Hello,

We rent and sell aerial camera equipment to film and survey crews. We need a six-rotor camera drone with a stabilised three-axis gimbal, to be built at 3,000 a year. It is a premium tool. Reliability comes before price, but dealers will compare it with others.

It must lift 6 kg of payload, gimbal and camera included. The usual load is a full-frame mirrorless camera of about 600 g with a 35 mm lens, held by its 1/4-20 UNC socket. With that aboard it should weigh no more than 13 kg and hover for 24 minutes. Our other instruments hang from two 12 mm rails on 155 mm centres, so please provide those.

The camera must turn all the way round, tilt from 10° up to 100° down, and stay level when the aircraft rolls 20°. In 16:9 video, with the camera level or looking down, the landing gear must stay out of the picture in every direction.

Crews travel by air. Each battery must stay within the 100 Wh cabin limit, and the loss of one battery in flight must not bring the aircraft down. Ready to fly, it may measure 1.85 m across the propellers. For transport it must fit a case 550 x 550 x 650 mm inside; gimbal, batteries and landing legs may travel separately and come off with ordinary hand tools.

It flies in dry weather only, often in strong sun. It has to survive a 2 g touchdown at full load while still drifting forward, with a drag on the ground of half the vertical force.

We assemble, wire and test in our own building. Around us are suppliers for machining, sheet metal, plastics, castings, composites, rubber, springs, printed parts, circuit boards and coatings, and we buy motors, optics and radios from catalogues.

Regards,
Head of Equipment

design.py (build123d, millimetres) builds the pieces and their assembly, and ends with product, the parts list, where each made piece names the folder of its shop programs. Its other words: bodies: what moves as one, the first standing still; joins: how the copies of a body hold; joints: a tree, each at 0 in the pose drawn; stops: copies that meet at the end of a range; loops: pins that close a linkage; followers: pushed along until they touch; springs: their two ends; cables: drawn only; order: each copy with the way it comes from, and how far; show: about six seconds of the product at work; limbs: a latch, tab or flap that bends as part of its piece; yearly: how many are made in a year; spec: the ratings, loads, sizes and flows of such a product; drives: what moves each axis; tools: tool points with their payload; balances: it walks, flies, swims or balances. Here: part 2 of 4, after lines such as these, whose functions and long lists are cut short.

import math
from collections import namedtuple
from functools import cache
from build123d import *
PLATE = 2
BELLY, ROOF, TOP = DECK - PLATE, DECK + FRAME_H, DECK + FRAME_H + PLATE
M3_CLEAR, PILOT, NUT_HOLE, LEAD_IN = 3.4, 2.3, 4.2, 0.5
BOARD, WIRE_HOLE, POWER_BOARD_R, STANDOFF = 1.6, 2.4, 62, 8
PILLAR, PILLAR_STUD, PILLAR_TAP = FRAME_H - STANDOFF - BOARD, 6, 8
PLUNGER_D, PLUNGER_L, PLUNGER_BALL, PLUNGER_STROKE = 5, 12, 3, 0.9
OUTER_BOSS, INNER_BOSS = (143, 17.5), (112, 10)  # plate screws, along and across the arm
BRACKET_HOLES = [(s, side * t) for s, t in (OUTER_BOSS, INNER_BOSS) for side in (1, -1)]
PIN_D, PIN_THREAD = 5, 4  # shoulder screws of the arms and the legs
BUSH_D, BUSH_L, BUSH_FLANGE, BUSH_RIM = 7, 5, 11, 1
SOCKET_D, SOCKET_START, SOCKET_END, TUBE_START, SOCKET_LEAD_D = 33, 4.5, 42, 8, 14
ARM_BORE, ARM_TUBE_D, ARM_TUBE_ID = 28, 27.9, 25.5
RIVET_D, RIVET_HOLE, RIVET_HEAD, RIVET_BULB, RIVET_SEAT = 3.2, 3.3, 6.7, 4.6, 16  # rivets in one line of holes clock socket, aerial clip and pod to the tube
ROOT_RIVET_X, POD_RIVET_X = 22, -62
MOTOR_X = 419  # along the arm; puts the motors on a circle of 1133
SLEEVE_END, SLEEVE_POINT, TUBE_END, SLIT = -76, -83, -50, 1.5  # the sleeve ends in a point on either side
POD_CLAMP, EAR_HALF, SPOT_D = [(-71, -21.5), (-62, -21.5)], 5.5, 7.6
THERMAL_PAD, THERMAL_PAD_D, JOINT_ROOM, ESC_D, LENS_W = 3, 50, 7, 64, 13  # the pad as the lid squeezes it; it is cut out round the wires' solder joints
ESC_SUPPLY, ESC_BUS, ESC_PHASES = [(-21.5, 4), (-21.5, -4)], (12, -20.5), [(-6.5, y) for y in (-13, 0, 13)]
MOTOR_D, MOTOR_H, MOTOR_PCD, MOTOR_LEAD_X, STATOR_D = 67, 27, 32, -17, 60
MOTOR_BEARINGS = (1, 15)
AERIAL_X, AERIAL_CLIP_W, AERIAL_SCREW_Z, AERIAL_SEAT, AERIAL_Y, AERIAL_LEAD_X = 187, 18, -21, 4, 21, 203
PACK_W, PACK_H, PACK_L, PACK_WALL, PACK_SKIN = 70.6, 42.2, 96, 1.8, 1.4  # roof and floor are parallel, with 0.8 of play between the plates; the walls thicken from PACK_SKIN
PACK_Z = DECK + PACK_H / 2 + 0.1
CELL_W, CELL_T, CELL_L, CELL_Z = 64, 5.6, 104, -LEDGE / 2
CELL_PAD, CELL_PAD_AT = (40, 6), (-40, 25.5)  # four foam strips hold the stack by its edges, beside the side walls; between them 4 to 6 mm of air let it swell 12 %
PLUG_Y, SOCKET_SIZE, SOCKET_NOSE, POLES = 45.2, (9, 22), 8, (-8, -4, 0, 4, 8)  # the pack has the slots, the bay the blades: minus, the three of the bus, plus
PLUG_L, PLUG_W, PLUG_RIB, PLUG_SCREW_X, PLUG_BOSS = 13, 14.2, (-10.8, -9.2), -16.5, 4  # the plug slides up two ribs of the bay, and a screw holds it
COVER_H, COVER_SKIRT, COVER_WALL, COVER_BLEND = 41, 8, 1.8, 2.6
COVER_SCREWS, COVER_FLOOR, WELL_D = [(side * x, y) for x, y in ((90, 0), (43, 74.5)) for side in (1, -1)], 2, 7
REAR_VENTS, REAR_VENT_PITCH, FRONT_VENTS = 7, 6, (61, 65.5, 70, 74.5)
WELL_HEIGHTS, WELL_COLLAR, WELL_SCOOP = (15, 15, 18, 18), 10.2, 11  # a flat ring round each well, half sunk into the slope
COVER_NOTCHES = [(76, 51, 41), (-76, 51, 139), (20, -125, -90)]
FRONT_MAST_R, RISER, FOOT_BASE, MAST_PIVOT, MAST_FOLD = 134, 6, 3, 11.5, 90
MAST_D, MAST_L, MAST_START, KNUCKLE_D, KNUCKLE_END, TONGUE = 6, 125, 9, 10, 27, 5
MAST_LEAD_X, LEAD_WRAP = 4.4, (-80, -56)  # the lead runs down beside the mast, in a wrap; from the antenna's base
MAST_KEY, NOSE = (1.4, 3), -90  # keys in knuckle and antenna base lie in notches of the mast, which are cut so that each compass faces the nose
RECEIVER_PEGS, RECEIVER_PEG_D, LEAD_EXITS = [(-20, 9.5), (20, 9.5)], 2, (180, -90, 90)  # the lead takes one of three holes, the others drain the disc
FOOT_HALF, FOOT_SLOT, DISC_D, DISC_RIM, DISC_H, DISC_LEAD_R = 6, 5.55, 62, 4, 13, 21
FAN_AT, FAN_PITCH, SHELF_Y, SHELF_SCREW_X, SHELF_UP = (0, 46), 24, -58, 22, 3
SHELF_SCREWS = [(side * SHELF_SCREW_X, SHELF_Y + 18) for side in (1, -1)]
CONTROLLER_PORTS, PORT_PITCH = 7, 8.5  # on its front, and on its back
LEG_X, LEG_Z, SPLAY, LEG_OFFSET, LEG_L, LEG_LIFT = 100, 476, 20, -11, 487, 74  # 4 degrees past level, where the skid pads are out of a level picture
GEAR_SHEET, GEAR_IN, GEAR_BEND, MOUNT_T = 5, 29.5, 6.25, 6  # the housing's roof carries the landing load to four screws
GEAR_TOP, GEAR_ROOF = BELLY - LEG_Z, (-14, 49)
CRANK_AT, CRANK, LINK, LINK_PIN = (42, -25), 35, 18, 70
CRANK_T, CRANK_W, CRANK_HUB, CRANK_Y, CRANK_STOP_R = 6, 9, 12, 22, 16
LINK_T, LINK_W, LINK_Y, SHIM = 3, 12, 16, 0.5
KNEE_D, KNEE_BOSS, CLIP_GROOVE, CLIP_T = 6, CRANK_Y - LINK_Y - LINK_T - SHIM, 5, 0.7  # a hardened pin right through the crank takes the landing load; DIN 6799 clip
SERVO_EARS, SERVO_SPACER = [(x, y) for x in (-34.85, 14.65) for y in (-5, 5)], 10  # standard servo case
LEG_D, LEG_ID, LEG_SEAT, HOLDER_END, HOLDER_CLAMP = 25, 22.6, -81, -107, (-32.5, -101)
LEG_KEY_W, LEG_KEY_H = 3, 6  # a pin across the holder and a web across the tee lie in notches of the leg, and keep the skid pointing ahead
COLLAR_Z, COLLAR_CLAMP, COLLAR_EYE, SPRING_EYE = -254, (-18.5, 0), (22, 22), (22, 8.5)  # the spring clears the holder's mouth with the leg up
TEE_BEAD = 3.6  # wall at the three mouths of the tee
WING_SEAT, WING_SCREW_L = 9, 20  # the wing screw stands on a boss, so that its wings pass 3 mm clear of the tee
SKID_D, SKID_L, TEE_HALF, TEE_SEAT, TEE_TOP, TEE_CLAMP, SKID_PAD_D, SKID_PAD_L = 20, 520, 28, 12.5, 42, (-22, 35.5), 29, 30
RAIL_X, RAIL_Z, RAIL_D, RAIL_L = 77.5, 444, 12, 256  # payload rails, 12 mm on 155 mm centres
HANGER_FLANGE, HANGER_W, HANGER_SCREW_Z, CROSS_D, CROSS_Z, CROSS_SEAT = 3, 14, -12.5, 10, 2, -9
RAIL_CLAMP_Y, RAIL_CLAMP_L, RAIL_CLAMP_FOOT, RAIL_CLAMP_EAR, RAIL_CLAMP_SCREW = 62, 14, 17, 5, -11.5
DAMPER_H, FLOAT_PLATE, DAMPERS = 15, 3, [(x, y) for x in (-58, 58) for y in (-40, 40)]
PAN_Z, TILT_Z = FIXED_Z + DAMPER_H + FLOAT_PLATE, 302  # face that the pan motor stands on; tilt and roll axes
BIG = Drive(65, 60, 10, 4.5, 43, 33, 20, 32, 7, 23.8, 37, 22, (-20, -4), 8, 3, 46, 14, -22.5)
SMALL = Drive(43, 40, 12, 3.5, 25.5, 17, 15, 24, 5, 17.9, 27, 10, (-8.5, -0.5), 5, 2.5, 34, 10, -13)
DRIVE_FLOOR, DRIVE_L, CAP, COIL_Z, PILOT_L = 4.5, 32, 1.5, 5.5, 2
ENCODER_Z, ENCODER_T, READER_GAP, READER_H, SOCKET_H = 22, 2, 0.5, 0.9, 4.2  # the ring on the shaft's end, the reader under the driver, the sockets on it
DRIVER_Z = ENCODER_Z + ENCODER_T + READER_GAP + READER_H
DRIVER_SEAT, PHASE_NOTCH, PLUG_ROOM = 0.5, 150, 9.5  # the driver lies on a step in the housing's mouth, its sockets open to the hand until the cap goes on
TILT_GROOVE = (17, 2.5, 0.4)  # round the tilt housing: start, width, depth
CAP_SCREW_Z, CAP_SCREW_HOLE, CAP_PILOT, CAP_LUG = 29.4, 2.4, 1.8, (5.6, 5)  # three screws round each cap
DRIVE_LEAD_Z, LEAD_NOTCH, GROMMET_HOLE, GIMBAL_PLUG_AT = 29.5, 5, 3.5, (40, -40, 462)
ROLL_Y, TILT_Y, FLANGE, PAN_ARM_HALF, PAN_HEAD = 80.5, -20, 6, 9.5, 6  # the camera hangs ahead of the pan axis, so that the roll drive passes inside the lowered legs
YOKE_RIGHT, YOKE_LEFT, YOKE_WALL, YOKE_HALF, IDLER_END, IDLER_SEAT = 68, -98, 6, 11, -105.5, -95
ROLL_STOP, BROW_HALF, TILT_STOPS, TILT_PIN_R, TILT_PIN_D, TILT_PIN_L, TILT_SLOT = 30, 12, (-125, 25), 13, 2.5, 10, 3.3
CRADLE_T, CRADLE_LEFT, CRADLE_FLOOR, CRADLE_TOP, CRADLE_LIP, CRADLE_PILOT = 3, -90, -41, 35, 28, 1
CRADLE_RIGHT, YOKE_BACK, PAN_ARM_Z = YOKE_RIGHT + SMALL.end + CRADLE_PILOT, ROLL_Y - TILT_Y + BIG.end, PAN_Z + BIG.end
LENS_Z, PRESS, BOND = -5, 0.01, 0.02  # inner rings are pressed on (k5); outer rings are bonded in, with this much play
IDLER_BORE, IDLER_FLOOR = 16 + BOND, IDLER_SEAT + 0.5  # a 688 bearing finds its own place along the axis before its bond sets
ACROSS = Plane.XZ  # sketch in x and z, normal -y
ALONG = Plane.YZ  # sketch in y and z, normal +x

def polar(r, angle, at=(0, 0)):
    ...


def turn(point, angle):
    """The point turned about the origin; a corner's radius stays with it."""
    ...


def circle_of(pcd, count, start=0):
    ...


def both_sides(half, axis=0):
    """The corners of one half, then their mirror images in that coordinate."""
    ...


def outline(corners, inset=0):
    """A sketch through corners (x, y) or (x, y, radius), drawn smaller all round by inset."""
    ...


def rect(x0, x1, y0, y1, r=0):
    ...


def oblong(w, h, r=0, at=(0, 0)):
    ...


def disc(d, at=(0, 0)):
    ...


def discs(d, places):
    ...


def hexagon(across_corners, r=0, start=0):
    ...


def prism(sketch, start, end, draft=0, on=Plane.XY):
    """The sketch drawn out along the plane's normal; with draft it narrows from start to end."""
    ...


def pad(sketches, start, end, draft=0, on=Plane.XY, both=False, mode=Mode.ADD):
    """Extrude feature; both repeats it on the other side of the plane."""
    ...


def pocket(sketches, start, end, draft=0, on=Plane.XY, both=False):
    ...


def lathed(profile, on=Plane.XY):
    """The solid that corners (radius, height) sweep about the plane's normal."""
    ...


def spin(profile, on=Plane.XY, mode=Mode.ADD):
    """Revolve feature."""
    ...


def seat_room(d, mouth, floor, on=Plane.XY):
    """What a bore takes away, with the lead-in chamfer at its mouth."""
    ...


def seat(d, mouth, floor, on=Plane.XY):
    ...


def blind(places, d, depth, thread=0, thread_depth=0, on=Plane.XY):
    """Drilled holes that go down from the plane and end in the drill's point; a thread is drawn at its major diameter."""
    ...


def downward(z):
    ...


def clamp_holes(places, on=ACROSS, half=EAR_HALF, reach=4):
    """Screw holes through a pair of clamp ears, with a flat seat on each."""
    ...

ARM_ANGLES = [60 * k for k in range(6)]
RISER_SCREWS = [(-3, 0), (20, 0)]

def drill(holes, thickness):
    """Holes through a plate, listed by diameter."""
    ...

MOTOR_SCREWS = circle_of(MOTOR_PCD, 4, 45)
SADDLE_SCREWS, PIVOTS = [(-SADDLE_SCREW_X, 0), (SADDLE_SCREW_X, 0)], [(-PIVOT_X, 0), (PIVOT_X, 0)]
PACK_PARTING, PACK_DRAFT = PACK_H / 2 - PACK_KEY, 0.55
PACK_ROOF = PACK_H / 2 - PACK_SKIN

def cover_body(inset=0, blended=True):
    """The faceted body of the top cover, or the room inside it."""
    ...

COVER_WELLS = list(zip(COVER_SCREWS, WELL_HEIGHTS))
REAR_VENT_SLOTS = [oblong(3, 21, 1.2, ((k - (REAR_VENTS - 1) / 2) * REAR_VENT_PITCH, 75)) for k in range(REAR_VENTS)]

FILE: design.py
def make_top_cover():
    with BuildPart() as cover:
        add(cover_body())
        add([prism(disc(WELL_COLLAR, at), COVER_SKIRT, z, 0.55) for at, z in COVER_WELLS])
        add(cover_body(COVER_WALL), mode=Mode.SUBTRACT)
        with BuildPart():  # screw wells
            pad(discs(10.6, COVER_SCREWS), COVER_H, 0, 0.55)
            add([prism(disc(WELL_SCOOP + 3, at), COVER_H, z - COVER_WALL, 0.55) for at, z in COVER_WELLS])
            add(cover_body(COVER_WALL / 2, blended=False), mode=Mode.INTERSECT)
        add([prism(disc(WELL_SCOOP, at), COVER_H, z, 0.55) for at, z in COVER_WELLS], mode=Mode.SUBTRACT)
        pocket(discs(WELL_D + 0.4, COVER_SCREWS), COVER_H, COVER_FLOOR, 0.55)
        pocket(discs(M3_CLEAR, COVER_SCREWS), 0, COVER_FLOOR)
        pocket(REAR_VENT_SLOTS, 10, COVER_H, 0.55)
        pocket([oblong(2.5, 12, 0, (side * x, -48)) for x in FRONT_VENTS for side in (1, -1)], 0, 13, 1)
        pocket([outline([turn(p, angle) for p in both_sides([(-4, 3), (4, 3)], 1)]).moved(Pos(x, y)) for x, y, angle in COVER_NOTCHES], 0, 4.5, 3)  # for the antenna leads
    return cover.part


FOOT_SCREWS = [(-INNER_BOSS[1], 0), (INNER_BOSS[1], 0)]
REST_X = 26  # where the folded knuckle lies
RISER_SIZE = (-15.5, REST_X + 3.5, -FOOT_HALF, FOOT_HALF, 3)


def make_mast_foot():
    """The mast folds toward +x about y."""
    with BuildPart() as foot:
        pad(rect(-15.5, REST_X + 3.5, -FOOT_HALF - 0.3, FOOT_HALF + 0.3, 3), 0, FOOT_BASE, 1)
        with BuildPart():  # fork
            pad(rect(-6.5, 5.5, -FOOT_HALF, FOOT_HALF), FOOT_BASE, MAST_PIVOT + 5, 0.55)
            pocket(outline([(0, MAST_PIVOT + 6), (7, MAST_PIVOT + 6), (7, MAST_PIVOT)]), -7, 7, on=ACROSS)
            pocket(rect(-4.05, 7, -FOOT_SLOT / 2 - 0.05, FOOT_SLOT / 2 + 0.05), MAST_PIVOT + 5, FOOT_BASE, 0.55)
        with BuildPart():  # cradle for the folded mast
            floor = MAST_PIVOT - KNUCKLE_D / 2
            pad(rect(REST_X - 3, REST_X + 1, -FOOT_HALF, FOOT_HALF), FOOT_BASE, floor + 2.5, 1)
            pocket(outline(both_sides([(2.6, floor), (5.6, floor + 3)])), REST_X - 4, REST_X + 2, on=ALONG)
        pocket(discs(M3_CLEAR, FOOT_SCREWS), 0, FOOT_BASE)
        clamp_holes([(0, MAST_PIVOT)], half=FOOT_HALF - 0.3)
    return foot.part


def mast_key(floor, way):
    """A key on the +x side of the floor of a mast's bore."""
    wide, high = MAST_KEY
    return prism(rect(1.2, MAST_D / 2 + 0.6, -wide / 2, wide / 2), floor, floor + way * high, 1)


def knuckle_bore():
    return seat_room(MAST_D + 0.1, KNUCKLE_END, MAST_START) - mast_key(MAST_START, 1)


def make_mast_knuckle():
    r = KNUCKLE_D / 2
    with BuildPart() as knuckle:
        spin([(0, 6), (r, 7.2, 1), (r, KNUCKLE_END), (0, KNUCKLE_END)])
        pad(outline([(-4, -4, 4), (4, -4, 4), (4, 8), (-4, 8)]), -TONGUE / 2, TONGUE / 2, on=ACROSS)
        add(knuckle_bore(), mode=Mode.SUBTRACT)
        pocket(disc(3.2), -TONGUE, TONGUE, on=ACROSS)
    return knuckle.part


def make_mast_riser():
    with BuildPart() as riser:
        extrude(rect(*RISER_SIZE), RISER)
        pocket(discs(3, [*FOOT_SCREWS, *RISER_SCREWS]), 0, RISER)
    return riser.part


def make_antenna_base():
    """Its x points to the nose."""
    r, bore = DISC_D / 2, MAST_D / 2 + 0.05
    with BuildPart() as base:
        spin([(0, 0), (bore, 0), (bore + 0.07, LEAD_IN - 7), (bore + LEAD_IN, -7), (4.6, -7), (4.9, 0, 1), (r - 0.1, 0, 2), (r, DISC_RIM), (r - 1.6, DISC_RIM), (r - 1.7, 1.5), (0, 1.5)])
        add(mast_key(0, -1))
        pad(discs(RECEIVER_PEG_D, RECEIVER_PEGS), 1.5, DISC_RIM - 0.2)
        pocket(discs(4, [polar(DISC_LEAD_R, angle) for angle in LEAD_EXITS]), 0, 1.5)
    return base.part


def make_antenna_dome():
    r, top = DISC_D / 2, DISC_H - DISC_RIM
    with BuildPart() as dome:
        spin([(r - 2.8, -1), (r - 1.7, -1), (r - 1.65, 0), (r - 0.2, 0), (r - 0.6, top - 2.5, 4), (14, top, 60), (0, top), (0, top - 1.5), (14, top - 1.5, 60), (r - 2.9, top - 3.8, 2.5)])
    return dome.part


SHELF_SIZE, SHELF_DRILLED = (60, 50, 5), {M3_CLEAR: [(x, y - SHELF_Y) for x, y in SHELF_SCREWS]}


def make_sensor_shelf():
    with BuildPart() as shelf:
        extrude(oblong(*SHELF_SIZE), PLATE)
        drill(SHELF_DRILLED, PLATE)
    return shelf.part


# ================================================================ landing gear
PIN_AT = turn((LEG_OFFSET, -LINK_PIN), SPLAY)
PIN_FROM_CRANK = math.dist(PIN_AT, CRANK_AT)
# the crank lies a little past dead centre, on its stop, so that landing loads miss the servo's gears
CRANK_ANGLE = math.degrees(math.atan2(PIN_AT[1] - CRANK_AT[1], PIN_AT[0] - CRANK_AT[0]) - math.acos((CRANK**2 + PIN_FROM_CRANK**2 - LINK**2) / (2 * CRANK * PIN_FROM_CRANK)))
KNEE_AT = polar(CRANK, CRANK_ANGLE, CRANK_AT)
LINK_ANGLE = math.degrees(math.atan2(PIN_AT[1] - KNEE_AT[1], PIN_AT[0] - KNEE_AT[0]))
CRANK_STOP = polar((CRANK_W + 5.5) / 2, CRANK_ANGLE - 90, polar(CRANK_STOP_R, CRANK_ANGLE, CRANK_AT))
GEAR_SCREWS = [(s - LEG_X, t) for s, t in BRACKET_HOLES]
SERVO_SCREWS = [(CRANK_AT[0] + x, CRANK_AT[1] + z) for x, z in SERVO_EARS]
CHEEK_TOP = GEAR_TOP - GEAR_SHEET - GEAR_BEND
CHEEK_SHOULDER = [(65, 5, 2), (GEAR_ROOF[1], 5, 1.5), (GEAR_ROOF[1], CHEEK_TOP), (GEAR_ROOF[0], CHEEK_TOP), (GEAR_ROOF[0], -8, 7)]
FRONT_CHEEK = [*CHEEK_SHOULDER, (19, -8, 4), (45, -38, 6), (63, -24, 5)]
REAR_CHEEK = [*CHEEK_SHOULDER, (2, -8, 2), (2, -38, 2), (65, -38, 2)]
REAR_WINDOW = [(12, -15, 2), (26, -15, 2), (26, -4, 2), (12, -7, 2)]
KEY_HOLE, CRANK_BUSH_D, MOUNT_BACK = 5, CRANK_HUB + 2, GEAR_IN + GEAR_SHEET + MOUNT_T
MOUNT_OUTLINE = [(3, -38, 2), (64, -38, 2), (64, -7, 2), (29, -7, 2), (29, -15, 2), (3, -15, 2)]
MOUNT_SCREWS = [(49, -11.5), (35, -11.5), (17, -25)]


def crank_stroke():
    """How far the servo turns to lift the leg."""
    x, z = (p - c for p, c in zip(turn(PIN_AT, LEG_LIFT), CRANK_AT))
    reach = math.hypot(x, z)
    return (math.degrees(math.atan2(z, x) + math.acos((CRANK**2 + reach**2 - LINK**2) / (2 * CRANK * reach))) - CRANK_ANGLE) % 360


@cache
def make_retract_housing_right():
    out, bend = GEAR_IN + GEAR_SHEET, GEAR_BEND + GEAR_SHEET
    arch = [*both_sides([(out, CHEEK_TOP), (out, GEAR_TOP, bend)]), *both_sides([(-GEAR_IN, CHEEK_TOP), (-GEAR_IN, GEAR_TOP - GEAR_SHEET, GEAR_BEND)])]
    with BuildPart() as housing:
        pad(outline(arch), *GEAR_ROOF, on=ALONG)
        pad(outline(FRONT_CHEEK), GEAR_IN, out, on=ACROSS)
        pad(outline(REAR_CHEEK), -GEAR_IN, -out, on=ACROSS)
        pocket(disc(PIN_D), -out, out, on=ACROSS)
        pocket(disc(KEY_HOLE, CRANK_AT), GEAR_IN, out, on=ACROSS)  # a key reaches the crank screw
        pocket([outline(REAR_WINDOW), disc(CRANK_BUSH_D, CRANK_AT), disc(M3_CLEAR, CRANK_STOP), *discs(3, MOUNT_SCREWS)], -GEAR_IN, -out, on=ACROSS)
        pocket([*discs(M3_CLEAR, GEAR_SCREWS), disc(3, (SPRING_EYE[0], 0))], GEAR_TOP, GEAR_TOP - GEAR_SHEET)
    return housing.part


def make_retract_housing_left():
    with BuildPart() as housing:
        add(make_retract_housing_right())
        mirror(about=Plane.XZ, mode=Mode.REPLACE)
    return housing.part


def make_servo_mount():
    """Carries the servo and the crank's long bush; turned over, it fits the other side."""
    with BuildPart() as mount:
        extrude(outline(MOUNT_OUTLINE), MOUNT_T)
        drill({CRANK_BUSH_D: [CRANK_AT], M3_CLEAR: MOUNT_SCREWS, 3: [*SERVO_SCREWS, CRANK_STOP]}, MOUNT_T)
    return mount.part


SERVO_Y = MOUNT_BACK + SERVO_SPACER + 2.5  # back of the servo's ears
SPLINE_END, CRANK_WEB, CRANK_HUB_END = SERVO_Y - 15.4 - CRANK_Y, 2.5, MOUNT_BACK + 0.4 - CRANK_Y
JOURNAL_D = CRANK_HUB - 0.03


def spline(play=0):
    """The 25-tooth spline of a standard servo."""
    return outline([polar((2.65 if k % 2 else 2.95) + play, 7.2 * k) for k in range(50)])


@cache
def crank_body(journal, knee, draft=0):
    with BuildPart() as crank:
        pad([rect(0, CRANK, -CRANK_W / 2, CRANK_W / 2), disc(CRANK_HUB + 4)], CRANK_T, 0, 1.5)
        pad(disc(LINK_W + 1, (CRANK, 0)), CRANK_T, -KNEE_BOSS, 1.5)
        pad(disc(journal), CRANK_T, CRANK_HUB_END, draft)
        pocket(spline(0.04), CRANK_HUB_END, SPLINE_END)
        pocket(disc(7.2), 0, SPLINE_END - CRANK_WEB, 2)
        pocket(disc(3.2), SPLINE_END - CRANK_WEB, SPLINE_END)
        pocket(disc(knee, (CRANK, 0)), -KNEE_BOSS, CRANK_T, draft)
    return crank.part


def make_servo_crank():
    return crank_body(JOURNAL_D, KNEE_D)


LINK_OUTLINE = [(x, y, 4) for x, y in both_sides([(-LINK_W / 2, LINK_W / 2), (LINK + LINK_W / 2, LINK_W / 2)], 1)]
LINK_EYES = {KNEE_D + 0.03: [(0, 0)], PIN_D + 0.03: [(LINK, 0)]}


def make_retract_link():
    with BuildPart() as link:
        extrude(outline(LINK_OUTLINE), LINK_T)
        drill(LINK_EYES, LINK_T)
    return link.part


LEG_AXIS = Plane(origin=(LEG_OFFSET, 0, 0))
PIN_BOSS, LEG_HUB_HALF, PIN_ON_LEG = LINK_Y - SHIM, GEAR_IN - BUSH_RIM - 0.3, (LEG_OFFSET, -LINK_PIN)
HOLDER_WIDE, HOLDER_HALF, LEG_PIN_L = 22, 13, 2 * (PIN_BOSS + SHIM) + LINK_T
# a 2 g landing with drift drags each skid with 76 N: the holder widens toward its hinge, where it bears 37 N m
HOLDER_ARM = [(6.6, 1), (-6.2, 1), (-20, -45, 20), (-25.5, -64, 8), (-25.5, LEG_SEAT + 0.3), (3.5, LEG_SEAT + 0.3), (3.5, -62, 4), (-5, -52, 8), (-5.5, -36, 25)]
HOLDER_FLARE = both_sides([(HOLDER_WIDE - 0.5, 2), (HOLDER_WIDE - 0.5, -6, 12), (HOLDER_HALF, -50, 40), (HOLDER_HALF, -70, 10), (10, LEG_SEAT)])
HOLDER_POCKETS = [[(0.2, -9.5, 1.8), (-6.4, -9.5, 1.8), (-13.6, -33, 1.8), (-7.6, -33, 1.8)],
                  [(-8.6, -36.5, 1.8), (-14.6, -36.5, 1.8), (-22, -61.5, 1.8), (-2, -61.5, 1.8), (-8, -53.5, 6)],
                  *[[(LEG_OFFSET + side * x, z, 1.4) for x, z in ((6, -64.5), (11.8, -64.5), (11.8, -76.5), (6, -76.5))] for side in (1, -1)]]
HOLDER_WEB, HOLDER_SLIT_END = 3, LEG_SEAT - 7
KEY_PIN_AT, KEY_PIN_L = (LEG_OFFSET, LEG_SEAT - LEG_KEY_H / 2), 30


def leg_key(floor, way):
    """The web across the floor of the tee's bore."""
    return prism(oblong(LEG_KEY_W, 2 * LEG_D), floor, floor + way * (LEG_KEY_H - 0.3), 1)


@cache
def holder_casting():
    """z runs up the leg, from the hinge."""
    r = LEG_D / 2
    with BuildPart() as holder:
        pad(outline(HOLDER_ARM), 0, HOLDER_WIDE, 1.1, ACROSS, both=True)
        pad(outline(HOLDER_FLARE), -40, 20, on=ALONG, mode=Mode.INTERSECT)
        pocket([outline(corners) for corners in HOLDER_POCKETS[:2]], HOLDER_WIDE, HOLDER_WEB / 2, 2.5, ACROSS, both=True)
        pocket([outline(corners) for corners in HOLDER_POCKETS[2:]], HOLDER_HALF + 0.5, HOLDER_WEB / 2, 3, ACROSS, both=True)
        pad(disc(14.6), 0, LEG_HUB_HALF, 1, ACROSS, both=True)
        pad(disc(11, PIN_ON_LEG), 0, PIN_BOSS, 1.3, ACROSS, both=True)
        spin([(0, LEG_SEAT + 3.5), (r + 3, LEG_SEAT + 2.5, 2), (r + 3, LEG_SEAT - 6), (r + 2.4, LEG_SEAT - 7), (r + 2.4, HOLDER_END + 10), (r + 4, HOLDER_END + 8), (r + 4, HOLDER_END), (0, HOLDER_END)], LEG_AXIS)
        pad(rect(HOLDER_CLAMP[0] - 4.6, LEG_OFFSET - r - 1, HOLDER_END + 0.5, HOLDER_END + 11.5, 2), 0, EAR_HALF, 2, ACROSS, both=True)
    return holder.part


def make_leg_holder():
    with BuildPart() as holder:
        add(holder_casting())
        seat(LEG_D, HOLDER_END, LEG_SEAT, LEG_AXIS)
        pocket(rect(-30, 0, -SLIT / 2, SLIT / 2), HOLDER_END, HOLDER_SLIT_END, on=LEG_AXIS)
        pocket([disc(BUSH_D), disc(PIN_D, PIN_ON_LEG), disc(LEG_KEY_W, KEY_PIN_AT), disc(M3_CLEAR, HOLDER_CLAMP)], -LEG_HUB_HALF, LEG_HUB_HALF, on=ACROSS)
    return holder.part


def make_spring_collar():
    r, half = LEG_D / 2, 4
    x, z = COLLAR_EYE
    with BuildPart() as collar:
        spin([(0, -half), (r + 2, -half), (r + 2, half), (0, half)])
        pad(rect(COLLAR_CLAMP[0] - 4.4, -r - 0.5, -half, half, 1.5), 0, EAR_HALF, 1, ACROSS, both=True)
        pad(outline([(r, -3), (x + 2.5, -3, 3), (x + 2.5, z - 11), (x - 2.5, z - 11), (x - 2.5, 3, 1), (r, 3)]), 0, 3, 1, ACROSS, both=True)
        pad(oblong(11, 26, 5, COLLAR_EYE), 0, 1.5, 1, ACROSS, both=True)  # the ring that the spring is hooked in
        pad(rect(x - 5.7, x + 5.7, z - 13.2, z + 4, 5), 0, 2.2, 1, ACROSS, both=True)
        pocket(oblong(6.1, 20.1, 2.6, COLLAR_EYE), 3, 0, 1, ACROSS, both=True)
        seat(LEG_D, -half, half)
        pocket(rect(-30, 0, -SLIT / 2, SLIT / 2), -half, half)
        clamp_holes([COLLAR_CLAMP])
    return collar.part


def tee_bore():
    """Its floor falls away on both sides of the skid, which keeps the wall even."""
    return seat_room(LEG_D, TEE_TOP, 0) - prism(outline(both_sides([(13.2, -1), (13.2, 4), (5, TEE_SEAT)])), -LEG_D, LEG_D, on=ACROSS) - leg_key(TEE_SEAT, 1)


def make_skid_tee():
    """The skid runs along y, the leg along z."""
    r, s = LEG_D / 2, SKID_D / 2 + 0.05
    with BuildPart() as tee:
        spin(both_sides([(0, TEE_HALF), (s + TEE_BEAD, TEE_HALF), (s + TEE_BEAD, TEE_HALF - 3), (s + 2.4, TEE_HALF - 4.5)], 1), ACROSS)
        spin([(0, -1), (s + 1.5, -1), (r + 2.8, 5, 6), (r + 2.8, TEE_TOP - 15), (r + TEE_BEAD, TEE_TOP - 13.5), (r + TEE_BEAD, TEE_TOP), (0, TEE_TOP)])
        pad(rect(TEE_CLAMP[0] - 5, -r - 1, TEE_TOP - 12.5, TEE_TOP - 0.5, 2), 0, 6, 1, ALONG, both=True)
        for side in (1, -1):
            seat(2 * s, side * TEE_HALF, 0, ACROSS)
        add(tee_bore(), mode=Mode.SUBTRACT)
        pocket(rect(-SLIT / 2, SLIT / 2, -30, 0), TEE_TOP, TEE_SEAT + 7)
        clamp_holes([TEE_CLAMP], ALONG)
        pad(disc(SPOT_D + 1, TEE_CLAMP), 1 - EAR_HALF, -WING_SEAT, 1, ALONG)
        pocket(disc(M3_CLEAR + 0.1, TEE_CLAMP), -WING_SEAT, 0, 0.55, ALONG)
        with BuildPart():  # holds the nut while a hand turns the screw
            pad(disc(9.6, TEE_CLAMP), EAR_HALF - 1, EAR_HALF + 2.6, 1, ALONG)
            pocket(Pos(*TEE_CLAMP) * hexagon(6.6, start=30), EAR_HALF + 2.6, EAR_HALF, on=ALONG)
            pocket(disc(M3_CLEAR, TEE_CLAMP), EAR_HALF - 1, EAR_HALF, on=ALONG)
    return tee.part


def make_skid_pad():
    """z = 0 meets the end of the skid."""
    r, bore = SKID_PAD_D / 2, 0.97 * SKID_D / 2
    with BuildPart() as cap:
        spin([(0, 4), (r, 4, 3), (r, -9), (r - 1.2, -10), (r - 1.2, -12), (r, -13), (r, -20), (bore + 2, 4 - SKID_PAD_L), (bore + 0.8, 4 - SKID_PAD_L), (bore, 5.5 - SKID_PAD_L), (bore, 0), (0, 0)])
    return cap.part


# ================================================================ payload rails
HANGER_HOLES = [turn(hole, 60) for hole in ((OUTER_BOSS[0], -OUTER_BOSS[1]), (INNER_BOSS[0], -INNER_BOSS[1]))]
HANGER_Y = (HANGER_HOLES[0][1] + HANGER_HOLES[1][1]) / 2
HANGER_H = BELLY - RAIL_Z
HANGER_SCREWS = [(x - RAIL_X, side * (y - HANGER_Y)) for x, y in HANGER_HOLES for side in (1, -1)]


def make_rail_hanger():
    """The origin lies on the rail's axis. Four holes let one piece fit at the front and at the back."""
    r, half = RAIL_D / 2, HANGER_W / 2
    with BuildPart() as hanger:
        spin([(0, -half), (r + 3, -half), (r + 3, half), (0, half)], ACROSS)
        pad(rect(-half + 1, half - 1, r, HANGER_H - 1), 0, 5.5, 1, ALONG, both=True)
        pocket(rect(-half + 3.4, half - 3.4, r + 5, HANGER_H - HANGER_FLANGE - 1, 1), 5.5, 1.2, 1, ALONG, both=True)
        with BuildPart():  # flange, drafted both ways from x = 0
            pad(outline(both_sides([(-17.5, 15.8, 3), (0, 16), (13.8, 15.8, 3)], 1)), HANGER_H, HANGER_H - HANGER_FLANGE - 1)
            pad(outline([(-18, HANGER_H), (-18, HANGER_H - HANGER_FLANGE + 0.06), (0, HANGER_H - HANGER_FLANGE - 0.12), (14, HANGER_H - HANGER_FLANGE + 0.06), (14, HANGER_H)]), -17, 17, on=ACROSS, mode=Mode.INTERSECT)
        pad(rect(-5, 5, HANGER_SCREW_Z - 4.6, -r - 1, 2), 0, 6, 1, ALONG, both=True)
        pad(disc(HANGER_W - 0.4, (0, CROSS_Z)), -4, CROSS_SEAT - 10, 1, ALONG)
        pocket(disc(CROSS_D + 0.26, (0, CROSS_Z)), CROSS_SEAT - 10, CROSS_SEAT, 0.55, ALONG)
        for side in (1, -1):
            seat(RAIL_D, side * half, 0, ACROSS)
        pocket(rect(-SLIT / 2, SLIT / 2, -20, 0), -half, half, on=ACROSS)
        pocket(discs(M3_CLEAR, HANGER_SCREWS), HANGER_H, HANGER_H - HANGER_FLANGE - 0.2)
        clamp_holes([(0, HANGER_SCREW_Z)], ALONG)
    return hanger.part


def make_rail_clamp():
    """Slit toward -x, so that the screw through the damper plate draws it shut."""
    r, half, screw_at = RAIL_D / 2, RAIL_CLAMP_L / 2, (RAIL_CLAMP_SCREW, 0)
    with BuildPart() as clamp:
        spin([(0, -half), (r + 2.7, -half), (r + 2.7, half), (0, half)], ACROSS)
        for end in (RAIL_CLAMP_EAR, -RAIL_CLAMP_FOOT):
            pad(oblong(8.6, 9.6, 3, screw_at), 0, end, 1)
            pocket(disc(M3_CLEAR + 0.3, screw_at), end, 0, 0.55)
        pocket(disc(SPOT_D, screw_at), RAIL_CLAMP_EAR, RAIL_CLAMP_EAR + 4)
        for side in (1, -1):
            seat(RAIL_D, side * half, 0, ACROSS)
        pocket(rect(-20, 0, -SLIT / 2, SLIT / 2), -half, half, on=ACROSS)
    return clamp.part


CLAMP_SCREWS = [(side * (RAIL_X + RAIL_CLAMP_SCREW), end * RAIL_CLAMP_Y) for side in (1, -1) for end in (1, -1)]


DAMPER_OUTLINE = both_sides(both_sides([(73, 70, 5), (56, 70, 5), (40, 46, 10)]), 1)
DAMPER_DRILLED, DAMPER_WINDOW_D = {M3_CLEAR: CLAMP_SCREWS, 4.4: DAMPERS}, BIG.pcd + 12
FLOATING_OUTLINE = [turn(p, angle) for angle in (0, 180) for p in [(46, 0, 12), *both_sides([(68, 30, 6), (68, 49, 8), (48, 49, 8), (22, 36, 12)])]]
FLOATING_DRILLED, FLOATING_WINDOW_D = {M3_CLEAR: circle_of(BIG.pcd, 4, 45), 4.4: DAMPERS}, BIG.neck + 0.1


def make_damper_plate():
    with BuildPart() as plate:
        extrude(outline(DAMPER_OUTLINE), PLATE)
        drill(DAMPER_DRILLED | {DAMPER_WINDOW_D: [(0, 0)]}, PLATE)
    return plate.part


def make_floating_plate():
    with BuildPart() as plate:
        extrude(outline(FLOATING_OUTLINE), FLOAT_PLATE)
        drill(FLOATING_DRILLED | {FLOATING_WINDOW_D: [(0, 0)]}, FLOAT_PLATE)
    return plate.part


# ================================================================ gimbal; a drive's z runs from its mounting face into the motor
def stack_z(drive):
    return COIL_Z + drive.coil


def rotor_span(drive):
    """The magnets overhang the stack equally at both ends."""
    return 2 * stack_z(drive) + drive.stack - ENCODER_Z, ENCODER_Z


def mouth_r(drive):
    return drive.stator / 2 + DRIVER_SEAT


def housing_profiles(drive):
    """Outside and inside of a drive's housing, each as (radius, z) from the neck to the open end."""
    neck, r, bore, stator = drive.neck / 2, drive.d / 2, (drive.bearing + BOND) / 2, drive.stator / 2
    outside = [(neck - 0.4, -drive.neck_l), (neck, 0.4 - drive.neck_l), (neck, 0), (r - 1, 0), (r, 1), (r, DRIVE_L)]
    inside = [(bore - 1.5, -drive.neck_l), (bore - 1.5, drive.seats[0]), (bore, drive.seats[0]), (bore, DRIVE_FLOOR - LEAD_IN), (bore + LEAD_IN, DRIVE_FLOOR),
              (stator - 1, DRIVE_FLOOR), (stator - 1, stack_z(drive)), (stator + 0.02, stack_z(drive)), (stator + 0.02, DRIVER_Z),
              (mouth_r(drive), DRIVER_Z), (mouth_r(drive), DRIVE_L - 0.3), (mouth_r(drive) + 0.3, DRIVE_L)]
    return outside, inside


def mount_holes(drive):
    return circle_of(drive.pcd, 4, 45)


def end_holes(drive):
    return circle_of(drive.end_pcd, 3, -90)


def radial(drive, angle=0):
    """A plane through a drive's axis whose normal points out at that angle from the notch for its lead."""
    return Plane(Rot(0, 0, angle + (-90 if drive is BIG else 0)) * ALONG.location)


def cap_screws(drive):
    return [radial(drive, angle) for angle in (60, 180, 300)]


def lead_notch():
    """Open to the cap, so that a lead is laid in with its plug and grommet on."""
    return rect(-LEAD_NOTCH / 2, LEAD_NOTCH / 2, DRIVE_LEAD_Z - LEAD_NOTCH / 2, DRIVE_L)


def drive_housing(drive):
    outside, inside = housing_profiles(drive)
    with BuildPart() as housing:
        spin([*outside, *inside[::-1]])
        pocket(discs(3, mount_holes(drive)), 0, DRIVE_FLOOR)
        pocket(lead_notch(), 0, drive.d / 2, on=radial(drive))
        for side in cap_screws(drive):
            pocket(disc(CAP_SCREW_HOLE, (0, CAP_SCREW_Z)), 0, drive.d / 2, on=side)
    return housing.part


def ring_bore(drive):
    return drive.rotor - 6


def shaft_profiles(drive):
    """Outside and inside of a drive's hollow shaft, from its output end; a spigot on the other end centres the encoder's ring."""
    r, hub, (low, high), collar = (drive.shaft + PRESS) / 2, drive.rotor / 2 - 0.02, rotor_span(drive), drive.inner / 2 - 0.2
    ring, spigot, top = drive.seats[-1] + drive.width, (ring_bore(drive) - 2 * BOND) / 2, high + ENCODER_T - 0.2
    shoulder = [(collar, low - 1.5), (hub + 1.2, low - 1.5), (hub + 1.2, low)] if hub > collar else [(collar, ring + 1), (hub + 1.2, ring + 2), (hub + 1.2, low)]
    outside = [(r - 0.4, drive.end), (r, drive.end + 0.4), (r, ring), (collar, ring), *shoulder, (hub, low), (hub, high - 0.4), (hub - 0.4, high), (spigot, high), (spigot, top - 0.3), (spigot - 0.3, top)]
    room = [(drive.bore / 2, low + 2), (hub - 4.5, low + 2), (hub - 4.5, top)] if hub > collar else [(drive.bore / 2, top)]
    return outside, [(drive.bore / 2, drive.end), *room]


def drive_shaft(drive):
    outside, inside = shaft_profiles(drive)
    with BuildPart() as shaft:
        spin([*outside, *inside[::-1]])
        blind([(x, -y) for x, y in end_holes(drive)], drive.screw - (0.5 if drive.screw == 3 else 0.45), 9, drive.screw, 7, downward(drive.end))
    return shaft.part

def end_cap(d, spigot):
    with BuildPart() as cap:
        spin([(0, CAP), (d / 2 - 0.8, CAP), (d / 2, 0.7), (d / 2, 0), (spigot / 2, 0), (spigot / 2, -2.5), (spigot / 2 - 1.2, -2.5), (spigot / 2 - 1.3, 0), (0, 0)])
    return cap.part


@cache
def cap_moulding(drive, hole=0):
    """Three lugs take the screws, and end just over the driver. Nothing is fixed to the cap."""
    r, (long, wide) = mouth_r(drive) - 0.07, CAP_LUG
    with BuildPart() as cap:
        add(end_cap(drive.d, 2 * r))
        for side in cap_screws(drive):
            bearing = math.degrees(math.atan2(side.z_dir.Y, side.z_dir.X))
            pad(outline([turn(p, bearing) for p in both_sides([(r - long, wide / 2, 1), (r - 0.2, wide / 2, 0.6)], 1)]), 0, DRIVER_Z + BOARD + 0.15 - DRIVE_L, 1)
        pocket(oblong(LEAD_NOTCH + 3, 6, 0, (0, -3)), r - 3, r + 1, on=radial(drive))  # for the grommet
        if hole:
            pocket(disc(hole), 0, CAP)
    return cap.part


def drive_cap(drive, hole=0):
    with BuildPart() as cap:
        add(cap_moulding(drive, hole))
        for side in cap_screws(drive):
            pocket(disc(CAP_PILOT, (0, CAP_SCREW_Z - DRIVE_L)), drive.stator / 2 - CAP_LUG[0] - 1, drive.d / 2, on=side)
    return cap.part


def make_large_housing():
    return drive_housing(BIG)


def make_tilt_housing():
    z, wide, deep = TILT_GROOVE
    with BuildPart() as housing:
        add(drive_housing(SMALL))
        spin([(SMALL.d / 2 - deep, z), (SMALL.d, z), (SMALL.d, z + wide), (SMALL.d / 2 - deep, z + wide)], mode=Mode.SUBTRACT)
    return housing.part


def make_large_shaft():
    return drive_shaft(BIG)


def make_tilt_shaft():
    return drive_shaft(SMALL)


def make_large_cap():
    return drive_cap(BIG, BIG.bore)


def make_tilt_cap():
    return drive_cap(SMALL)


def make_idler_cap():
    return end_cap(22, 15.94)


def spacer_size(drive):
    """Outside, bore and length of the sleeve between a drive's inner rings."""
    return drive.inner - 0.4, drive.shaft + 0.1, drive.seats[1] - drive.seats[0] - drive.width


def make_bearing_spacer():
    return tube(*spacer_size(BIG))


def make_tilt_spacer():
    return tube(*spacer_size(SMALL))


STUB_L, STUB_BORE = CRADLE_LEFT - IDLER_SEAT + 5, 3.2
STUB_PROFILE = [(3.7, 0), ((8 - BOND) / 2, 0.3), ((8 - BOND) / 2, STUB_L), (5.2, STUB_L), (5.2, STUB_L + 2)]


def make_idler_axle():
    with BuildPart() as axle:
        spin([(STUB_BORE / 2, 0), *STUB_PROFILE, (STUB_BORE / 2, STUB_L + 2)])
    return axle.part


ROLL_AXIS = Plane((0, ROLL_Y, TILT_Z - PAN_ARM_Z), x_dir=(1, 0, 0), z_dir=(0, 1, 0))  # in the pan arm's coordinates
CONTROL_BOX, PAN_BROW_Y = (15, 51, -32, -4.5), ROLL_Y + BIG.end - YOKE_WALL
HUB_SEAT, FLANGE_SEAT, PILOT_D, LEAD_WAY = 6.6, 6.2, BIG.shaft + 0.06, BIG.bore - 1  # depth to the tops of the countersunk screws


def sunk_screws(places, depth, on):
    """Holes for M3 screws that come from below the plane, their heads flush at that depth."""
    add([lathed([(0, 0), (M3_CLEAR / 2, 0), (M3_CLEAR / 2, 1.66 - depth), (4.36, -depth - 1), (0, -depth - 1)], on.location * Pos(*at)) for at in places], mode=Mode.SUBTRACT)


def shaft_seat(on):
    seat(PILOT_D, PILOT_L, 0, on)
    pocket(disc(LEAD_WAY), 0, -HUB_SEAT - 2, on=on)
    sunk_screws(end_holes(BIG), HUB_SEAT, on)


def motor_seat(drive, on):
    seat(drive.neck + 0.04, 0, -FLANGE - 2, on)
    sunk_screws(mount_holes(drive), FLANGE_SEAT, on)


@cache
def pan_arm_casting():
    """The origin is the end of the pan shaft."""
    low = ROLL_AXIS.origin.Z + 24
    beam = [(6, -0.5), (44, -0.5, 20), (ROLL_Y - 0.5, -34, 30), (ROLL_Y - 0.5, low), (ROLL_Y - 16, low), (ROLL_Y - 16, -39, 20), (40, -16, 10), (6, -PAN_HEAD)]
    y0, y1, z0, z1 = CONTROL_BOX
    lean = math.radians(ROLL_STOP)
    brow = ROLL_AXIS.origin.Z + (YOKE_HALF + BROW_HALF * math.sin(lean)) / math.cos(lean) - BROW_HALF * math.tan(math.radians(2))
    with BuildPart() as arm:
        pad(outline(beam), 0, PAN_ARM_HALF, 2, ALONG, both=True)
        pocket(outline([(57, -12.4), *beam[2:6], (48, -23.6)], 2.8), PAN_ARM_HALF, 1.5, 2, ALONG, both=True)
        pad(rect(y0, y1, z0, z1, 4), 0, 14.5, 2, ALONG, both=True)
        pocket(rect(y0 + 2.6, y1 - 2.6, z0 + 2.6, z1 - 2.6, 2), 14.5, -1.2, 2, ALONG)  # for the controller
        pocket(rect(y0 + 2.6, y1 - 2.6, z0 + 2.6, z1 - 2.6, 2), -14.5, -4, 2, ALONG)
        spin([(0, -PAN_HEAD - 0.6), (11.8, -PAN_HEAD + 0.4), (11.8, PILOT_L), (0, PILOT_L)])
        pad(rect(PAN_BROW_Y, ROLL_Y - FLANGE + 1.5, brow, low + 1.5, 1), 0, BROW_HALF, 2, ALONG, both=True)
        spin([(0, -FLANGE - 1.5), (28.5, -FLANGE + 0.5), (28.5, 0), (0, 0)], ROLL_AXIS)
    return arm.part


def make_pan_arm():
    with BuildPart() as arm:
        add(pan_arm_casting())
        shaft_seat(Plane.XY)
        motor_seat(BIG, ROLL_AXIS)
    return arm.part


YOKE_HUB = Plane((0, YOKE_BACK, 0), x_dir=(1, 0, 0), z_dir=(0, 1, 0))
TILT_AXIS = ALONG.offset(YOKE_RIGHT)


@cache
def yoke_casting():
    """The origin is where the roll and tilt axes cross."""
    back, right, left = YOKE_BACK - 0.3, YOKE_RIGHT - 0.3, YOKE_LEFT
    bar = [(right, 16), (right, back, 24), (left, back, 24), (left, 7), (left + YOKE_WALL, 7), (left + YOKE_WALL, back - YOKE_WALL, 20), (right - YOKE_WALL + 0.6, back - YOKE_WALL, 20), (right - YOKE_WALL + 0.6, 16)]
    with BuildPart() as yoke:
        pad(outline(bar), 0, YOKE_HALF, 2, both=True)
        spin([(0, -YOKE_WALL - 1), (11.8, -YOKE_WALL - 0.3), (11.8, PILOT_L), (0, PILOT_L)], YOKE_HUB)
        spin([(0, -YOKE_WALL - 1), (22, -YOKE_WALL + 0.5), (22, 0), (0, 0)], TILT_AXIS)
        spin([(0, IDLER_END), (11, IDLER_END), (11, left + YOKE_WALL), (0, left + YOKE_WALL + 0.8)], ALONG)
    return yoke.part


def make_roll_yoke():
    with BuildPart() as yoke:
        add(yoke_casting())
        shaft_seat(YOKE_HUB)
        motor_seat(SMALL, TILT_AXIS)
        seat(IDLER_BORE, IDLER_END, IDLER_FLOOR, ALONG)
        pocket(disc(13), IDLER_FLOOR, YOKE_LEFT + YOKE_WALL + 1, on=ALONG)
        pocket(disc(TILT_PIN_D, (TILT_PIN_R, 0)), YOKE_LEFT, YOKE_LEFT + YOKE_WALL, on=ALONG)
    return yoke.part


CRADLE_HALF, TRIPOD_SLOT = 17, (6.6, 14)


def tilt_slot():
    """The arc in which the yoke's pin runs; its flat ends are the stops."""
    over = math.degrees(math.asin(TILT_PIN_D / 2 / TILT_PIN_R))
    first, last = TILT_STOPS[0] - over, TILT_STOPS[1] + over
    out, inner = ([polar(TILT_PIN_R + side * TILT_SLOT / 2, a) for a in (first, (first + last) / 2, last)] for side in (1, -1))
    return Face(Wire([Edge.make_three_point_arc(*out), Edge.make_line(out[2], inner[2]), Edge.make_three_point_arc(*inner[::-1]), Edge.make_line(inner[0], out[0])]))


def make_camera_cradle():
    """A bent strip: floor, two sides, and a lip over the camera's shoulder."""
    t, r = CRADLE_T, CRADLE_T
    strip = [(CRADLE_LEFT, CRADLE_TOP - 4), (CRADLE_LEFT, CRADLE_FLOOR, r + t), (CRADLE_RIGHT, CRADLE_FLOOR, r + t), (CRADLE_RIGHT, CRADLE_TOP, r + t), (CRADLE_LIP, CRADLE_TOP),
             (CRADLE_LIP, CRADLE_TOP - t), (CRADLE_RIGHT - t, CRADLE_TOP - t, r), (CRADLE_RIGHT - t, CRADLE_FLOOR + t, r), (CRADLE_LEFT + t, CRADLE_FLOOR + t, r), (CRADLE_LEFT + t, CRADLE_TOP - 4)]
    with BuildPart() as cradle:
        pad(outline(strip), -CRADLE_HALF, CRADLE_HALF, on=ACROSS)
        pocket(oblong(*TRIPOD_SLOT, 3.2), CRADLE_FLOOR, CRADLE_FLOOR + t)  # for balancing
        seat(SMALL.shaft + 0.06, CRADLE_RIGHT, CRADLE_RIGHT - CRADLE_PILOT, ALONG)  # milled square after bending, it centres the tilt shaft
        pocket([disc(SMALL.bore - 1), *discs(2.7, end_holes(SMALL))], CRADLE_RIGHT, CRADLE_RIGHT - t, on=ALONG)
        pocket([disc(3), tilt_slot()], CRADLE_LEFT, CRADLE_LEFT + t, on=ALONG)
    return cradle.part


# ================================================================ bought parts
@cache
def tube(d, bore, length):
    with BuildPart() as part:
        with BuildSketch():
            Circle(d / 2)
            Circle(bore / 2, mode=Mode.SUBTRACT)
        extrude(amount=length)
    return part.part


def make_arm_tube(aerial=False):
    with BuildPart() as part:
        add(tube(ARM_TUBE_D, ARM_TUBE_ID, MOTOR_X + TUBE_END - TUBE_START))
        pocket(discs(RIVET_HOLE, [(0, x - TUBE_START) for x in (ROOT_RIVET_X, MOTOR_X + POD_RIVET_X, *[AERIAL_X] * aerial)]), 0, ARM_BORE, on=ACROSS)
        if aerial:
            pocket(disc(GROMMET_HOLE, (0, AERIAL_LEAD_X - TUBE_START)), 0, -ARM_BORE, on=ACROSS)
    return part.part


def make_leg_tube():
    length = LEG_L + LEG_SEAT - TEE_SEAT
    with BuildPart() as part:
        add(tube(LEG_D, LEG_ID, length))
        pocket([oblong(LEG_KEY_W + 0.1, 2 * LEG_KEY_H, 0.5, (0, z)) for z in (0, length)], -LEG_D, LEG_D, on=ACROSS)
    return part.part


def make_mast(heading):
    """The upper notch is turned by heading from the lower one."""
    wide, deep = MAST_KEY[0] + 0.05, MAST_KEY[1] + 0.3
    with BuildPart() as part:
        add(tube(MAST_D, 4, MAST_L))
        for angle, end, floor in ((0, 0, deep), (heading, MAST_L, MAST_L - deep)):
            pocket(Rot(0, 0, angle) * rect(0, MAST_D, -wide / 2, wide / 2), end, floor)
    return part.part


def make_blind_rivet():
    """As set through a sleeve and the arm's tube."""
    r, head, bulb = RIVET_D / 2, RIVET_HEAD / 2, RIVET_BULB / 2
    back = math.sqrt((ARM_TUBE_ID / 2) ** 2 - bulb**2) - RIVET_SEAT
    with BuildPart() as rivet:
        spin([(0, 0.4), (1, 0.4), (1, 1.3), (0.65 * head, 1.1), (head, 0.45), (head, 0), (r, 0), (r, back), (bulb, back), (bulb, back - 1.3), (r, back - RIVET_D), (0, back - RIVET_D)])
    return rivet.part


def make_plunger_body():
    """Its nose is at z = 0, and points down."""
    r, room = PLUNGER_D / 2, PLUNGER_BALL / 2 + 0.05
    with BuildPart() as body:
        spin([(room, 0), (r - 0.4, 0), (r, 0.4), (r, PLUNGER_L - 0.4), (r - 0.4, PLUNGER_L), (0, PLUNGER_L), (0, 0.6 * PLUNGER_L), (room, 0.6 * PLUNGER_L)])
        pocket(oblong(2 * PLUNGER_D, 0.8), PLUNGER_L, PLUNGER_L - 0.9)
    return body.part


def make_plunger_ball():
    with BuildPart() as ball:
        Sphere(PLUNGER_BALL / 2)
    return ball.part


KNEE_GRIP = CRANK_T + KNEE_BOSS + SHIM + LINK_T + 0.15


def make_knee_pin():
    """Its head lies on z = 0."""
    groove_end = -KNEE_GRIP - CLIP_T - 0.05
    return stepped((KNEE_D + 3, 0, 1), (KNEE_D, -KNEE_GRIP, 0), (CLIP_GROOVE, groove_end, -KNEE_GRIP), (KNEE_D, groove_end - 1.2, groove_end))


def make_knee_clip():
    with BuildPart() as clip:
        add(tube(11, CLIP_GROOVE, CLIP_T))
        pocket(outline(both_sides([(0, 2.06), (2.2, 2.06), (6, 3.6)], 1)), 0, CLIP_T)
    return clip.part


def preload_spring(drive):
    """A stack of wave turns between a drive's outer rings, as a plain ring of its working height."""
    return tube(drive.bearing - 0.5, drive.bearing - 3.5, spacer_size(drive)[2])


def make_thermal_pad():
    with BuildPart() as part:
        extrude(disc(THERMAL_PAD_D), THERMAL_PAD)
        pocket([*discs(JOINT_ROOM, ESC_PHASES), *[oblong(2 * JOINT_ROOM, JOINT_ROOM, 3, (x - JOINT_ROOM / 2, y)) for x, y in ESC_SUPPLY]], 0, THERMAL_PAD)
    return part.part


@cache
def screw(kind, d, length):
    """ISO 4762 cap, ISO 7380 button, ISO 10642 countersunk or pan-head tapping screw."""
    r = d / 2
    head, high = {"cap": ({2.5: 2.25, 3: 2.75, 4: 3.5}.get(d), d), "button": (0.95 * d, 0.55 * d), "flat": (1.12 * d, 0), "tapping": (0.95 * d, 0.83 * d)}[kind]
    crown = {"cap": [(r, 0), (head, 0), (head, 0.9 * high), (0.9 * head, high)], "button": [(r, 0), (head, 0), (head, 0.15 * high), (0.8 * head, 0.7 * high), (0.4 * head, high)],
             "flat": [(r, r - head), (head, 0)], "tapping": [(r, 0), (head, 0), (head, 0.58 * high), (0.65 * head, high)]}[kind]
    tip = [(0.1 * d, -length), (r, 0.8 * d - length)] if kind == "tapping" else [(0.76 * r, -length), (r, 0.12 * d - length)]
    with BuildPart() as part:
        spin([(0, -length), *tip, *crown, (0, high)])
        pocket(hexagon((0.95 if kind == "cap" else 0.72) * d), high, high - 0.42 * d)
    return part.part


@cache
def shoulder_screw(d, length, thread):
    """The shoulder stands on z = 0; the thread is one size smaller."""
    core, r, head, top = (d - 1) / 2, d / 2 - 0.01, d - 0.5, length + d - 1
    with BuildPart() as part:
        spin([(0, -thread), (core - 0.3, -thread), (core, 0.3 - thread), (core, 0), (r, 0), (r, length), (head, length), (head, top - 0.4), (head - 0.4, top), (0, top)])
        pocket(hexagon(2.9), top, top - 1.8)
    return part.part


def flanged_bush(bore, d, length, flange):
    """With the play that it has when pressed in."""
    return stepped((d, BUSH_RIM - length, 0), (flange, 0, BUSH_RIM), bore=bore + 0.04)


def make_disc_spring():
    """As squeezed in a mast's foot."""
    cone = FOOT_SLOT - TONGUE - 0.5
    with BuildPart() as spring:
        spin([(4, 0), (4, 0.5), (1.6, 0.5 + cone), (1.6, cone)])
    return spring.part


@cache
def lock_nut(d):
    flats, body, high = {3: (5.5, 2.4, 4), 4: (7, 3.2, 5)}[d]
    with BuildPart() as nut:
        extrude(hexagon(flats / math.cos(math.radians(30))), body)
        pad(disc(0.94 * flats), body, high, 12)
        pocket(disc(d), 0, high)
    return nut.part


def stepped(*steps, bore=0):
    """A turned part from steps (diameter, from z, to z)."""
    with BuildPart() as part:
        for d, start, end in steps:
            pad(disc(d), start, end)
        if bore:
            pocket(disc(bore), min(s[1] for s in steps), max(s[2] for s in steps))
    return part.part


def make_standoff():
    with BuildPart() as part:
        extrude(hexagon(6.35), STANDOFF)
        pocket(disc(3), 0, STANDOFF)
    return part.part


def make_pillar():
    with BuildPart() as part:
        extrude(hexagon(6.35), PILLAR)
        pad(disc(3), 0, -PILLAR_STUD)
        pocket(disc(3), PILLAR, PILLAR - PILLAR_TAP)
    return part.part


def cased_unit(length, width, height, sockets=0, holes=()):
    """Electronics in a case of their own, with a row of sockets on its front and back, and tapped holes in its base."""
    with BuildPart() as unit:
        extrude(oblong(length, width, 3), height)
        chamfer(unit.faces().sort_by(Axis.Z)[-1].edges(), 1)
        if sockets:
            pocket([oblong(6, 3.5, 0, ((k - (sockets - 1) / 2) * PORT_PITCH, height / 2)) for k in range(sockets)], width / 2, width / 2 - 1, on=ACROSS, both=True)
        if holes:
            pocket(discs(3, holes), 0, 5)
    return unit.part


def make_motor_base():
    with BuildPart() as base:
        spin([(6.5, 6), (8, 6), (8, 0), (22, 0), (22, 4), (21, 5), (11, 5), (11, 21), (8, 21), (8, MOTOR_BEARINGS[1]), (6.5, MOTOR_BEARINGS[1])])
        pocket([*discs(3, MOTOR_SCREWS), disc(7, (MOTOR_LEAD_X, 0))], 0, 5)
    return base.part


def make_motor_stator():  # 24 wound teeth
    with BuildPart() as stator:
        spin([(11, 8.5), (19, 8.5), (20, 6.5), (27.5, 6.5), (28.5, 8.5), (STATOR_D / 2, 8.5), (STATOR_D / 2, 18.5), (28.5, 18.5), (27.5, 20.5), (20, 20.5), (19, 18.5), (11, 18.5)])
        with PolarLocations(25.5, 24, 7.5):
            Box(12, 1, 50, mode=Mode.SUBTRACT)
    return stator.part


def make_motor_bell():
    r = MOTOR_D / 2
    with BuildPart() as bell:
        spin([(0, 0.5), (4, 0.5), (4, 20), (5.2, 20), (5.2, 22), (13, 22), (15, 25), (r - 1.5, 25), (r - 1.5, 19), (STATOR_D / 2 + 0.3, 19), (STATOR_D / 2 + 0.3, 8), (r - 1.5, 8), (r - 1.5, 2),
              (r, 2), (r, 6.2), (r - 0.4, 6.6), (r, 7), (r, MOTOR_H - 1), (r - 1, MOTOR_H), (3.98, MOTOR_H), (3.98, MOTOR_H + 1.5), (0, MOTOR_H + 1.5)])
        pocket([outline([turn(p, angle) for p in both_sides([(16, 4, 2), (29, 10, 2)], 1)]) for angle in ARM_ANGLES], 22, MOTOR_H)
        with Locations((0, 0, 22)), PolarLocations(r, 18):
            Box(5, 7, 3, mode=Mode.SUBTRACT)  # cooling slots
        with Locations((0, 0, 4.2)), PolarLocations(r, 18, 10):
            Box(5, 5, 1.6, mode=Mode.SUBTRACT)  # vents in the skirt
        pocket(discs(3, SADDLE_SCREWS), 22, MOTOR_H)
    return bell.part


def make_aerial():
    with BuildPart() as aerial:
        pad(rect(-8.5, 8.5, -72, 10, 2), 0, -10, on=ACROSS)
        pocket(disc(3), 0, -6, on=ACROSS)
    return aerial.part


def make_cells():
    """Six pouch cells, taped into a stack."""
    with BuildPart() as cells:
        pad([oblong(CELL_W, CELL_T + 0.02, 1.5, (0, (k - 2.5) * CELL_T)) for k in range(6)], 0, CELL_L, on=ALONG)
        pad(oblong(CELL_W - 4, 6 * CELL_T - 2, 1), CELL_L, CELL_L + 1.2, on=ALONG)  # the board that joins their tabs
    return cells.part


def make_cell_pad():
    """As squeezed between the cells and the case's wall; z = 0 is the middle of the stack."""
    (long, wide), face, far = CELL_PAD, 3 * CELL_T + 0.01, CELL_PAD_AT[0] - CELL_PAD[0] / 2
    wall = [(x, PACK_ROOF + CELL_Z - (PACK_WALL - x) * math.tan(math.radians(PACK_DRAFT))) for x in (far + long, far)]
    with BuildPart() as part:
        pad(outline([(far, face), (far + long, face), *wall]), -wide / 2, wide / 2, on=ACROSS)
    return part.part


def make_battery_socket():
    """On the pack. Its contacts, whose springs are not drawn, lie 2 mm deep in slots that no key enters; funnels gather the blades."""
    with BuildPart() as socket:
        pad(oblong(*SOCKET_SIZE), 0.6 - SOCKET_NOSE, SOCKET_NOSE, on=ALONG)
        pad(oblong(*SOCKET_SIZE), 0.6 - SOCKET_NOSE, -SOCKET_NOSE, 40, ALONG)
        pad(oblong(SOCKET_SIZE[0], SOCKET_SIZE[1] + 4), PACK_WALL, PACK_WALL + 1.5, on=ALONG)
        pocket([oblong(6, 1.2, 0, (0, z)) for z in POLES], -SOCKET_NOSE, 0, on=ALONG)
        pocket([oblong(7.4, 2.6, 0, (0, z)) for z in POLES], -SOCKET_NOSE, 1.2 - SOCKET_NOSE, 30, ALONG)
    return socket.part


def make_battery_plug():
    """In the bay. Its hood takes the socket's nose before the blades, which end 2 mm inside it, meet their slots."""
    half, top, floor, (back, front) = PLUG_W / 2, ROOF - PACK_Z, -SOCKET_NOSE - 0.2, PLUG_RIB
    with BuildPart() as plug:
        pad(rect(-half, half, -13.5, top), -0.2, -PLUG_L, on=ALONG)
        pad(rect(PLUG_SCREW_X - 3, 1 - PLUG_L, -3.5, 3.5, 1), top - PLUG_BOSS, top - PLUG_BOSS - 2)
        pocket(disc(CAP_SCREW_HOLE, (PLUG_SCREW_X, 0)), top - PLUG_BOSS, top - PLUG_BOSS - 2)
        pocket([rect(back - 0.05, front + 0.05, side * (half - 1.4), side * (half + 1)) for side in (1, -1)], -13.5, top)
        pocket(oblong(SOCKET_SIZE[0] + 1, SOCKET_SIZE[1] + 1.4), -0.2, floor, on=ALONG)
        pocket(oblong(SOCKET_SIZE[0] + 2.4, SOCKET_SIZE[1] + 2.8), -0.2, -1.4, 30, ALONG)
        pad([oblong(5, 0.8, 0, (0, z)) for z in POLES], floor, -2.2, on=ALONG)
    return plug.part


def make_gimbal_plug():
    """A mated pair of XT30 (2+2) plugs: two poles for the supply and two for the bus."""
    with BuildPart() as plug:
        pad(outline([(-6.8, -2.6), (6.8, -2.6, 2.4), (6.8, 2.6, 2.4), (-6.8, 2.6)]), 0, 10, on=ALONG, both=True)
    return plug.part


def make_lead_wrap():
    """As shrunk on a mast and its lead."""
    r = MAST_D / 2 + BOND
    with BuildPart() as wrap:
        for grow, mode in ((0.5, Mode.ADD), (0, Mode.SUBTRACT)):
            pad([disc(2 * (r + grow)), rect(0, MAST_LEAD_X + 1.2 + grow, -1.4 - grow, 1.4 + grow, 1 + grow)], *LEAD_WRAP, mode=mode)
    return wrap.part


def make_receiver():
    with BuildPart() as receiver:
        extrude(oblong(48, 27, 4), 2.5)
        pad(oblong(25, 25, 2), 2.5, 6.5)  # ceramic patch
        pocket(discs(RECEIVER_PEG_D + 0.2, RECEIVER_PEGS), 0, 2.5)
    return receiver.part


def make_fan():
    with BuildPart() as fan:
        extrude(oblong(30, 30, 2.5), 10)
        pocket([disc(27.6), *discs(3.2, circle_of(FAN_PITCH * math.sqrt(2), 4, 45))], 0, 10)
        pad(disc(16), 0, 9.5)
        pad([outline([turn(p, 120 * k) for p in both_sides([(7, 1), (14.4, 1)], 1)]) for k in range(3)], 0, 1.8)
        with Locations((0, 0, 5.8)), PolarLocations(10, 7), Locations(Rot(35, 0, 0)):
            Box(5.6, 6, 0.6)
    return fan.part


def make_servo_case():
    with BuildPart() as case:
        pad(rect(-30.3, 10.1, -10, 10, 1), -26.7, 10)
        pad(rect(-37.35, 17.15, -10, 10, 1.6), 0, 2.5)
        pad([disc(13), disc(10, (-8, 0))], 10, 11.6)
        pocket(discs(4.4, SERVO_EARS), 0, 2.5)
        pocket(disc(6.3), 9.6, 11.6)
    return case.part
